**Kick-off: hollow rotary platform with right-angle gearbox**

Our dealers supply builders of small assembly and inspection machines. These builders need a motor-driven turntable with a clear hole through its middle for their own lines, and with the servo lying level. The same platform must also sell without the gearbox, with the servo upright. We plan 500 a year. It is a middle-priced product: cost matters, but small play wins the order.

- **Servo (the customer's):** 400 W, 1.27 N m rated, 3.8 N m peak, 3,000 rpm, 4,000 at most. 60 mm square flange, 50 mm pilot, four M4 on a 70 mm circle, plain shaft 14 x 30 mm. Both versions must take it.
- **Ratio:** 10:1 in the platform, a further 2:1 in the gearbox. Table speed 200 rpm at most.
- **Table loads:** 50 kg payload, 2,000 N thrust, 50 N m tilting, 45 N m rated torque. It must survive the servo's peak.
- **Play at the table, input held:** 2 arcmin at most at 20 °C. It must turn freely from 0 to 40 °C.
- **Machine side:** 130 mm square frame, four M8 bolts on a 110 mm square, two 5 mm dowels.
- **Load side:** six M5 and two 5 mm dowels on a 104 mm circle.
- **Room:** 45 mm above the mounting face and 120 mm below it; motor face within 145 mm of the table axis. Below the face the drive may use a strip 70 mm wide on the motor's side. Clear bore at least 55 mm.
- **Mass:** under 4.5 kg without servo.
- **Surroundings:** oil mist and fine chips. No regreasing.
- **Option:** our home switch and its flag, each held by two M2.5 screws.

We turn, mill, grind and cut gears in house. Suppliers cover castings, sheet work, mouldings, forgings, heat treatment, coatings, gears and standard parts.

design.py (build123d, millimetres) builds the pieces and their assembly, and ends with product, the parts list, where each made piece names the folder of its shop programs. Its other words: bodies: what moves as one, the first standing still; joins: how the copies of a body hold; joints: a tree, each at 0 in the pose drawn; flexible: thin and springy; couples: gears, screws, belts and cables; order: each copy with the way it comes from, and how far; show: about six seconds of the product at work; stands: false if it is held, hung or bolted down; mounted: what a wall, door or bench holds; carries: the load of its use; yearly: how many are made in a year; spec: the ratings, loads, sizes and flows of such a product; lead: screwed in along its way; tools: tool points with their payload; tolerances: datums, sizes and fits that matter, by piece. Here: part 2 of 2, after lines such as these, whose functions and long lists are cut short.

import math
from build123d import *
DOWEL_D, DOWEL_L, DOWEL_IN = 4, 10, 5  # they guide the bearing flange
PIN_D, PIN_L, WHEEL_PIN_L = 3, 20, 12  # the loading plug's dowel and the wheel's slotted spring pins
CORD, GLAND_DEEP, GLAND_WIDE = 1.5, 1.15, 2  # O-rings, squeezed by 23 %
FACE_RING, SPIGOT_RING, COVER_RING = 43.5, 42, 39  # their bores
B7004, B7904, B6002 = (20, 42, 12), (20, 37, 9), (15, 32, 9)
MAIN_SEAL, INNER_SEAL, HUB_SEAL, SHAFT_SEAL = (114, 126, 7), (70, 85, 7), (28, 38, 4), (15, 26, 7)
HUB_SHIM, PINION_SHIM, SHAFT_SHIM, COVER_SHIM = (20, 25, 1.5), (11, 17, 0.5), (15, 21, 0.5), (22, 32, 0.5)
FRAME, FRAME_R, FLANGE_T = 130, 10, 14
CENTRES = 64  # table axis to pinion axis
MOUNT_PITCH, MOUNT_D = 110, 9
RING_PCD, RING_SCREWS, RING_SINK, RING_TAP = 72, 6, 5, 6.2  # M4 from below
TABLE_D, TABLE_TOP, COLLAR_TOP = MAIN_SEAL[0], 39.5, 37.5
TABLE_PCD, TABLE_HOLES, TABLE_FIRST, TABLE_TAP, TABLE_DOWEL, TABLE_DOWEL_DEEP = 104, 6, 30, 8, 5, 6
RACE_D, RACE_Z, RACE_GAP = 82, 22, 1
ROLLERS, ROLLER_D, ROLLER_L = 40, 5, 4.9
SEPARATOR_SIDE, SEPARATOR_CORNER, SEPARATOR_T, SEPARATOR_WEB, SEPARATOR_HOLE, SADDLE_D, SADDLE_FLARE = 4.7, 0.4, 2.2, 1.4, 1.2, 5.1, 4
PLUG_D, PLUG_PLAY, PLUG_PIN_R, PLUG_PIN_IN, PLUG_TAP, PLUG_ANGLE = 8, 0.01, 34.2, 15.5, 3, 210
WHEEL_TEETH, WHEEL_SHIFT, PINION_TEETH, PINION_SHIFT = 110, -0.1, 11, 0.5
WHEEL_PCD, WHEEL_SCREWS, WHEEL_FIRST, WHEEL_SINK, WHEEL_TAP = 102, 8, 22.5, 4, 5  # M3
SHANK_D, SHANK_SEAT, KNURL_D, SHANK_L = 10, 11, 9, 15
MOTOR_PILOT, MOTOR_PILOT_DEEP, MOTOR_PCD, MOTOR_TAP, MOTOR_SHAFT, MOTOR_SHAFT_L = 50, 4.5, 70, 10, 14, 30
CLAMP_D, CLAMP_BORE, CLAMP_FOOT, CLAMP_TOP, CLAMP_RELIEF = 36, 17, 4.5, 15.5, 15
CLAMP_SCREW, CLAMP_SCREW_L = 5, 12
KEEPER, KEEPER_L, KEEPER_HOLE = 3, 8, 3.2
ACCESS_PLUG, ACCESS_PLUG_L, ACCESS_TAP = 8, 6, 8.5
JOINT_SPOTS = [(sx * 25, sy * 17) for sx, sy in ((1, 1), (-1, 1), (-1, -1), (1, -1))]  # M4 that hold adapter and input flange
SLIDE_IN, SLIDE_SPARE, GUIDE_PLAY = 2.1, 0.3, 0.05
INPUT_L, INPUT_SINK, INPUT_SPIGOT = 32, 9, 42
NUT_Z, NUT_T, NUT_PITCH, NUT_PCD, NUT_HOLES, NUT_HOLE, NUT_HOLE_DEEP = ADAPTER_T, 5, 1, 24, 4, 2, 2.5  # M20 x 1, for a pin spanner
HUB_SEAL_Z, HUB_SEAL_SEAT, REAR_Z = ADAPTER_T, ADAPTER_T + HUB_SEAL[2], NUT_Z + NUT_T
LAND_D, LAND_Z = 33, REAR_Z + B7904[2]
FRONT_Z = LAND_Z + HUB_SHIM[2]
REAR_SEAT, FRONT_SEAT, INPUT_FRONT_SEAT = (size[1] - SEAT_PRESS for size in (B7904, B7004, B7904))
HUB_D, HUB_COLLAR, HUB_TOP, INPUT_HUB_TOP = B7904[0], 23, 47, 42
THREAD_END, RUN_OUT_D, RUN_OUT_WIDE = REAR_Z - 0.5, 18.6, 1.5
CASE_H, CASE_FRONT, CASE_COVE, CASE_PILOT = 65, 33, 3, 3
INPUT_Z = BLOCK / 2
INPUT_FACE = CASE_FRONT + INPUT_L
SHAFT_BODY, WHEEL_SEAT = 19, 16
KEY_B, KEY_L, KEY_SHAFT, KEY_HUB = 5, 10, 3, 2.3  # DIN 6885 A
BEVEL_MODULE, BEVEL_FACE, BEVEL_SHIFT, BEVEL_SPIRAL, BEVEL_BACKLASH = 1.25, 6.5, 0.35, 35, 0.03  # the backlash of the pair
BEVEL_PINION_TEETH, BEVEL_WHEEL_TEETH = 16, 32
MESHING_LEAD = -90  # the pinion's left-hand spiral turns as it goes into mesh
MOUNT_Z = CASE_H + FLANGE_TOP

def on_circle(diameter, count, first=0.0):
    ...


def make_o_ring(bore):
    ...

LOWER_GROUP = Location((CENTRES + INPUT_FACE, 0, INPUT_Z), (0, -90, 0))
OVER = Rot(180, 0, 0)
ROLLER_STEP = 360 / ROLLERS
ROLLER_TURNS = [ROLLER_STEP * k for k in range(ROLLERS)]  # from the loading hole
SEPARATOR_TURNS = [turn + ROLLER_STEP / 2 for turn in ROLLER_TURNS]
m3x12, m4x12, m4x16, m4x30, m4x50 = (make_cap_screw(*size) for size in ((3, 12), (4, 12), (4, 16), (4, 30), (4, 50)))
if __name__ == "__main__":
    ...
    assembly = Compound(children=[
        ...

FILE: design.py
        LOWER_GROUP * Pos(0, 0, INPUT_L + GLAND_DEEP / 2) * make_o_ring(SPIGOT_RING),  # Spigot O-ring-1
        *[LOWER_GROUP * Pos(x, y, INPUT_SINK) * OVER * m4x30 for x, y in JOINT_SPOTS],  # Flange screw
    ])


# ---- Product
def copies(name, first, last):
    return [f"{name}-{k}" for k in range(first, last + 1)]


def bearing(number, k):
    return [f"{number} {part}-{k}" for part in ("outer ring", "inner ring", "balls")]


def bearing_pieces(number, size, grams, kind, suffix):
    name = f"{kind} ball bearing {number} {suffix}, {size[0]} x {size[1]} x {size[2]}"
    return {f"{number} {part}": {"bought": name, "material": "bearing steel", "finish": "ground steel", "grams": round(grams * share, 1)}
            for part, share in (("outer ring", 0.5), ("inner ring", 0.35), ("balls", 0.15))}


def seal_piece(size, grams, finish="black rubber", rubber="NBR", note=""):
    return {"bought": "rotary shaft seal {} x {} x {}, type A, ".format(*size) + rubber.lower() + note, "material": f"rubber {rubber}", "finish": finish, "grams": grams}


def shim_piece(size, grams, kind="steel, DIN 988"):
    return {"bought": "shim ring {} x {} x {}, ".format(*size) + kind, "material": "steel strip, cold rolled", "finish": "steel", "grams": grams}


def pin_piece(length):
    return {"bought": f"slotted spring pin ISO 8752 {PIN_D} x {length}, heavy duty, 6.32 kN", "material": "spring steel", "finish": "oiled spring steel",
            "grams": round(0.033 * length, 2), "flexible": True}


def bevel_piece(teeth, hand, seat, grams):
    return {"bought": f"spiral bevel gear of a lapped 2:1 set, module {BEVEL_MODULE}, {teeth} teeth, {hand} hand, {seat}",
            "material": "case-hardening steel 16MnCr5, 60 HRC", "finish": "steel", "grams": grams}


def key_piece(wide, length, grams):
    return {"bought": f"parallel key DIN6885 A {wide} x {wide} x {length}, steel C45", "material": "steel C45", "finish": "bright steel", "grams": grams}


def made(folder, material, finish):
    return {"folder": folder, "material": material, "finish": finish}


def nut_thread(male, start, end):
    return {"threads": [{"male": male, "d": HUB_D, "pitch": NUT_PITCH, "from": [0, 0, start], "to": [0, 0, end]}]}


def turning_with_hub(k, hub, front):
    return [hub, front[1], *[f"{name}-{k}" for name in ("7904 inner ring", "Hub shim", "Hub nut", "Clamp ring", "Clamp screw", "Keeper screw")]]


def hub_joins(k, holder, hub, gear, front):
    return [[gear, hub, "press"], [f"Clamp ring-{k}", hub, "clamp"], [f"Hub seal-{k}", holder, "press"],
            *[[rings[1], hub, "press"] for rings in (front, bearing(7904, k))],  # h5 journals, drawn at their nominal size; each pinion's shank swells its hub's by 0.015
            *[[rings[0], holder, "press"] for rings in (front, bearing(7904, k))]]  # tight, so that a reversal of the load doesn't shift them


def put(names, way, travel):
    return {"put": [names] if isinstance(names, str) else names, "from": list(way), "travel": travel}


def hub_steps(k, holder, gear_steps, front, ahead):
    """Builds an input group in its flange; ahead is the way from the motor to the gear. No force passes through balls: the front bearing
    is pressed on the bare hub by its inner ring and slides into the flange, which is warmed to 80 C; the rear one is pressed by a sleeve
    on both rings, with the hub and the flange backed."""
    behind = [-v for v in ahead]
    return [{"put": [holder]}, {"group": f"hub {k}", "steps": [*gear_steps, put(front, behind, 42), put(f"Hub shim-{k}", behind, 30)]},
            put(f"@hub {k}", ahead, 45), put(bearing(7904, k), behind, 35), put(f"Hub nut-{k}", behind, 25), put(f"Hub seal-{k}", behind, 25),
            {"group": f"clamp {k}", "steps": [{"put": [f"Clamp ring-{k}"]}, put(f"Clamp screw-{k}", FRONT, 25)]}, put(f"@clamp {k}", behind, 20),
            put(f"Keeper screw-{k}", BACK, 25)]


def loading_steps():
    """Each roller and separator goes in at the loading hole and is pushed round the race, the farthest first."""
    items = [*zip(copies("Roller", 1, ROLLERS), ROLLER_TURNS), *zip(copies("Separator", 1, ROLLERS), SEPARATOR_TURNS)]
    turns = sorted(((name, (180 - turn) % 360 - 180) for name, turn in items), key=lambda item: -abs(item[1]))
    steps = [{**put(name, INWARD, 18), "turn": {"at": [0, 0, MOUNT_Z + RACE_Z], "axis": UP, "angle": turn}} for name, turn in turns[:-1]]
    spare = 180 * (1 - (ROLLER_D + SEPARATOR_WEB) / (RACE_D * math.sin(math.radians(ROLLER_STEP / 2))))
    slack = {}
    for name, turn in [item for item in turns[:-1] if abs(item[1]) < 155]:  # those across the ring hardly move
        closed = turn + math.copysign(spare, turn) * (1 - abs(turn) / 180)
        (x0, y0), (x1, y1) = (on_circle(RACE_D, 1, PLUG_ANGLE - t)[0] for t in (turn, closed))
        slack[name] = [round(x1 - x0, 3), round(y1 - y0, 3), 0]
    return [*steps, {**put("Roller-1", INWARD, 18), "aside": slack}]  # the train closes up to let the last roller in


UP, DOWN, FRONT, BACK, RIGHT, LEFT = (0, 0, 1), (0, 0, -1), (0, -1, 0), (0, 1, 0), (1, 0, 0), (-1, 0, 0)
INWARD = (*on_circle(2, 1, PLUG_ANGLE - 180)[0], 0)
SHAFTING, NITRIDED = "hardened shaft steel", "nitriding steel 31CrMoV9"
ALUMINIUM, ALLOY, CASED, RACE_STEEL = "aluminium 6061-T6", "alloy steel 42CrMo4", "case-hardening steel 16MnCr5", "bearing steel 100Cr6"
BLACK, BRONZE, GREY = (f"{colour} anodised aluminium" for colour in ("#1d1d20", "#6b5335", "#3b444a"))
MAIN_RATIO, BEVEL_RATIO = WHEEL_TEETH / PINION_TEETH, BEVEL_WHEEL_TEETH / BEVEL_PINION_TEETH
RATIO = MAIN_RATIO * BEVEL_RATIO
TABLE_CENTRE = [0, 0, MOUNT_Z + TABLE_TOP]
TILTING, RATED, PEAK = 50, 45, 76  # N m: the rated tilting moment and torque, and the most that the servo may put on the table
PINION_BEARING, BEVEL_BEARING = bearing(7004, 1), bearing(7904, 3)  # the front ones

# It is sold without motor, drive or home switch, so it has no drives, supply rails or cables: the customer's 400 W servo
# (1.27 N m, 3.8 at its peak) gives the table about 20 N m after gears and seals, 150 rpm at 3000 and 200 at 4000.
# With the input held the table has 1.7 arcmin of play: 1.2 from the helical stage and 0.5 from the bevel pair.
# The gears can be driven backwards, so a level axis needs that servo's brake. The customer's lines pass through the bore.
product = {
    "name": "Hollow rotary platform, 130 frame, with right-angle gearbox",
    "yearly": 500,
    "pieces": {
        "Housing": made("housing", ALUMINIUM, BLACK),
        "Table": made("table", RACE_STEEL, "polished steel"),
        "Inner ring": made("inner_ring", RACE_STEEL, "polished steel"),
        "Loading plug": made("loading_plug", RACE_STEEL, "polished steel"),
        "Separator": made("separator", "acetal (POM)", "white plastic"),
        "Wheel": made("wheel", NITRIDED, "steel"),
        "Pinion": made("pinion", CASED, "steel"),
        "Hub": {**made("hub", ALLOY, "steel"), **nut_thread(True, CLAMP_TOP, THREAD_END)},
        "Input hub": {**made("input_hub", ALLOY, "steel"), **nut_thread(True, CLAMP_TOP, THREAD_END)},
        "Hub nut": {**made("hub_nut", SHAFTING, "ground steel"), **nut_thread(False, NUT_Z, REAR_Z)},
        "Clamp ring": made("clamp_ring", ALLOY, "nickel plated steel"),
        "Bearing flange": made("bearing_flange", ALUMINIUM, BLACK),
        "Adapter": made("adapter", ALUMINIUM, BLACK),
        "Gearbox case": made("gearbox_case", ALUMINIUM, BRONZE),
        "Input flange": made("input_flange", ALUMINIUM, GREY),
        "Case cover": made("case_cover", ALUMINIUM, BRONZE),
        "Output shaft": made("output_shaft", ALLOY, "steel"),
        "Bevel wheel": bevel_piece(BEVEL_WHEEL_TEETH, "right", f"bore {WHEEL_SEAT} H7 with keyway", 50),
        "Bevel pinion": bevel_piece(BEVEL_PINION_TEETH, "left", f"shank {SHANK_D} s6 with knurled tip", 23),
        "Roller": {"bought": "cylindrical bearing roller 5 x 4.9, ground and sorted", "material": "bearing steel 100Cr6, 60 HRC", "finish": "ground steel", "grams": 0.75},
        **bearing_pieces(7004, B7004, 68, "angular contact", "AC"),
        **bearing_pieces(7904, B7904, 37, "angular contact", "AC"),
        **bearing_pieces(6002, B6002, 30, "deep groove", "CN"),
        "Main seal": seal_piece(MAIN_SEAL, 26, note=", narrow section, to order"),
        "Inner seal": seal_piece(INNER_SEAL, 20, "#55524e rubber"),
        "Hub seal": seal_piece(HUB_SEAL, 5, rubber="FKM"),  # for 4000 rpm
        "Shaft seal": seal_piece(SHAFT_SEAL, 5.5),
        "Face O-ring": {"bought": f"ORING {FACE_RING}x{CORD}", "material": "rubber NBR"},
        "Spigot O-ring": {"bought": f"ORING {SPIGOT_RING}x{CORD}", "material": "rubber NBR"},
        "Cover O-ring": {"bought": f"ORING {COVER_RING}x{CORD}", "material": "rubber NBR"},
        "Hub shim": shim_piece(HUB_SHIM, 2.1, "hardened steel"),
        "Pinion shim": shim_piece(PINION_SHIM, 0.5),
        "Shaft shim": shim_piece(SHAFT_SHIM, 0.7),
        "Cover shim": shim_piece(COVER_SHIM, 1.7),
        "Cover circlip": {"bought": "bore circlip DIN 472 47 x 1.75, groove 49.5 x 1.85", "material": "spring steel", "finish": "blackened spring steel", "grams": 6.5, "flexible": True},
        "Key": key_piece(KEY_B, KEY_L, 1.7),
        "Flange dowel": {"bought": f"ISO2338 {DOWEL_D}x{DOWEL_L}"},
        "Wheel pin": pin_piece(WHEEL_PIN_L),
        "Pin": {"bought": f"ISO2338 {PIN_D}x{PIN_L}"},
        # Plugs, screws and the hubs' nuts are set and sealed with medium threadlocker, which is not drawn
        "Access plug": {"bought": f"ISO4026 M{ACCESS_PLUG}x{ACCESS_PLUG_L}", "finish": "#c8ccd0 zinc plated steel"},
        **{name: {"bought": f"ISO4762 {size}", "finish": "blackened steel"} for name, size in (
            ("Wheel screw", "M3x12"), ("Ring screw", "M4x12"), ("Clamp screw", f"M{CLAMP_SCREW}x{CLAMP_SCREW_L}"), ("Keeper screw", f"M{KEEPER}x{KEEPER_L}"),
            ("Adapter screw", "M4x16"), ("Flange screw", "M4x30"), ("Case screw", "M4x50"))},
    },
    "bodies": {
        "housing": ["Housing-1"],
        "table": ["Table-1", "Wheel-1", "Inner seal-1", *copies("Wheel screw", 1, WHEEL_SCREWS), *copies("Wheel pin", 1, 2)],
        "pinion": ["Pinion-1", *turning_with_hub(1, "Hub-1", PINION_BEARING), "Output shaft-1", "Bevel wheel-1", "Key-1", "Shaft shim-1", *copies("6002 inner ring", 1, 2)],
        "input": ["Bevel pinion-1", "Pinion shim-1", *turning_with_hub(2, "Input hub-1", BEVEL_BEARING)],
    },
    "joins": [
        ["Pin-1", "Inner ring-1", "press"], ["Main seal-1", "Housing-1", "press"], ["Inner seal-1", "Table-1", "press"], ["Shaft seal-1", "Gearbox case-1", "press"],
        *[[name, "Table-1", "press"] for name in copies("Wheel pin", 1, 2)], *[[name, "Housing-1", "press"] for name in copies("Flange dowel", 1, 2)],
        *hub_joins(1, "Bearing flange-1", "Hub-1", "Pinion-1", PINION_BEARING), *hub_joins(2, "Input flange-1", "Input hub-1", "Bevel pinion-1", BEVEL_BEARING),
        ["Wheel-1", "Table-1", "press"], ["Hub-1", "Output shaft-1", "clamp"], ["Bevel wheel-1", "Output shaft-1", "press"],
        *[[name, "Output shaft-1", "press"] for name in copies("6002 inner ring", 1, 2)],
        ["6002 outer ring-1", "Gearbox case-1", "press"],  # a push fit in H7, held on its shoulder by the bevel wheel's thrust
    ],
    "joints": [
        {"name": "input", "type": "hinge", "on": "housing", "moves": "input", "at": [CENTRES + INPUT_FACE - LAND_Z, 0, INPUT_Z], "axis": RIGHT},
        {"name": "pinion", "type": "hinge", "on": "housing", "moves": "pinion", "at": [CENTRES, 0, CASE_H + LAND_Z], "axis": UP},
        {"name": "table", "type": "hinge", "on": "housing", "moves": "table", "at": [0, 0, MOUNT_Z + RACE_Z], "axis": UP},
    ],
    "couples": [
        {"follows": "pinion", "drive": "input", "ratio": -1 / BEVEL_RATIO, "between": ["Bevel wheel-1", "Bevel pinion-1"]},
        {"follows": "table", "drive": "pinion", "ratio": -1 / MAIN_RATIO, "between": ["Wheel-1", "Pinion-1"]},
    ],
    "tolerances": {
        "Bearing flange": {"features": [{"at": [FRONT_SEAT / 2, 0, FRONT_Z + B7004[2] / 2], "size": "H6"}]},
        "Input flange": {"features": [{"at": [INPUT_FRONT_SEAT / 2, 0, FRONT_Z + B7904[2] / 2], "size": "H6"}]},
    },
    "tools": [{"on": "Table-1", "at": TABLE_CENTRE, "payload_kg": 50}],
    # Both gear rooms are packed with lithium grease before they are shut; the loading plug and the inner ring's seat get
    # a sealant that stays soft, and the two large seals go on over a sleeve. None of these is drawn
    "order": [
        {"put": ["Housing-1"]},
        {"group": "table bearing", "steps": [
            {"put": ["Table-1"]}, put("Inner ring-1", DOWN, 32), *loading_steps(), put("Loading plug-1", INWARD, 15), put("Pin-1", DOWN, 22),
            put(copies("Wheel pin", 1, 2), DOWN, 12), put("Wheel-1", DOWN, 12), put(copies("Wheel screw", 1, WHEEL_SCREWS), DOWN, 15), put("Inner seal-1", UP, 12)]},
        put("@table bearing", UP, 25), put(copies("Ring screw", 1, RING_SCREWS), DOWN, 20), put("Main seal-1", UP, 25),
        {"group": "pinion group", "steps": [
            *hub_steps(1, "Bearing flange-1", [{"put": ["Hub-1"]}, put("Pinion-1", UP, 18)], PINION_BEARING, UP), put("Face O-ring-1", UP, 20)]},
        put(copies("Flange dowel", 1, 2), DOWN, 12), {"put": ["@pinion group"], "path": [[SLIDE_IN, 0, 0], [0, 0, -20]]}, put(copies("Flange screw", 1, 4), DOWN, 40),
        put("Adapter-1", DOWN, 16), put(copies("Adapter screw", 1, 4), DOWN, 26),
        {"group": "gearbox", "steps": [
            {"put": ["Gearbox case-1"]},
            {"group": "output shaft", "steps": [
                {"put": ["Output shaft-1"]}, put("Key-1", RIGHT, 8), put("Bevel wheel-1", UP, 62), put("Shaft shim-1", UP, 48), put(bearing(6002, 1), UP, 48),
                put(bearing(6002, 2), DOWN, 12)]},
            put("@output shaft", DOWN, 98),
            {"group": "cover", "steps": [{"put": ["Case cover-1"]}, put("Cover O-ring-1", UP, 10), put("Cover shim-1", UP, 12)]},
            put("@cover", DOWN, 20), put("Cover circlip-1", DOWN, 8), put("Shaft seal-1", UP, 36),
            {"group": "input group", "steps": [
                *hub_steps(2, "Input flange-1", [{"put": ["Bevel pinion-1"]}, put("Pinion shim-1", RIGHT, 14), put("Input hub-1", RIGHT, 14)], BEVEL_BEARING, LEFT),
                put("Access plug-3", BACK, 10), put("Spigot O-ring-1", LEFT, 22)]},
            {**put("@input group", RIGHT, 24), "lead": MESHING_LEAD, "at": [CENTRES, 0, INPUT_Z]}, put(copies("Flange screw", 5, 8), RIGHT, 42)]},
        put("@gearbox", DOWN, 34), put(copies("Case screw", 1, 4), DOWN, 75), put(copies("Access plug", 1, 2), FRONT, 10),
    ],
    "show": [{"move": {"input": turn * RATIO}, "seconds": seconds} for turn, seconds in ((90, 1.2), (180, 1.2), (360, 1.8), (0, 2.2))],
    "carries": [{"on": ["Table-1"], "newtons": 2000}],
    "stands": False,
    "mounted": ["Housing-1"],
    "spec": {
        "grams": 3600,
        "size": [FRAME / 2 + CENTRES + INPUT_FACE, FRAME, MOUNT_Z + TABLE_TOP],
        "mates": [["Table-1", f"PCD {TABLE_PCD}"], ["Housing-1", f"holes {MOUNT_PITCH}"], ["Input flange-1", f"PCD {MOTOR_PCD}"]],
        "loads": [{"joint": "table", "newton_metres": RATED}, {"joint": "table", "newton_metres": PEAK},
                  {"on": "Table-1", "newtons": round(TILTING / (TABLE_PCD / 2000)), "way": list(DOWN), "at": [-TABLE_PCD / 2, 0, MOUNT_Z + TABLE_TOP]}],
        "work": [{"drive": "input", "by": "motor", "out": "table", "travel": 360 / RATIO, "newtons": 12000, "rated": 1270}],
    },
}
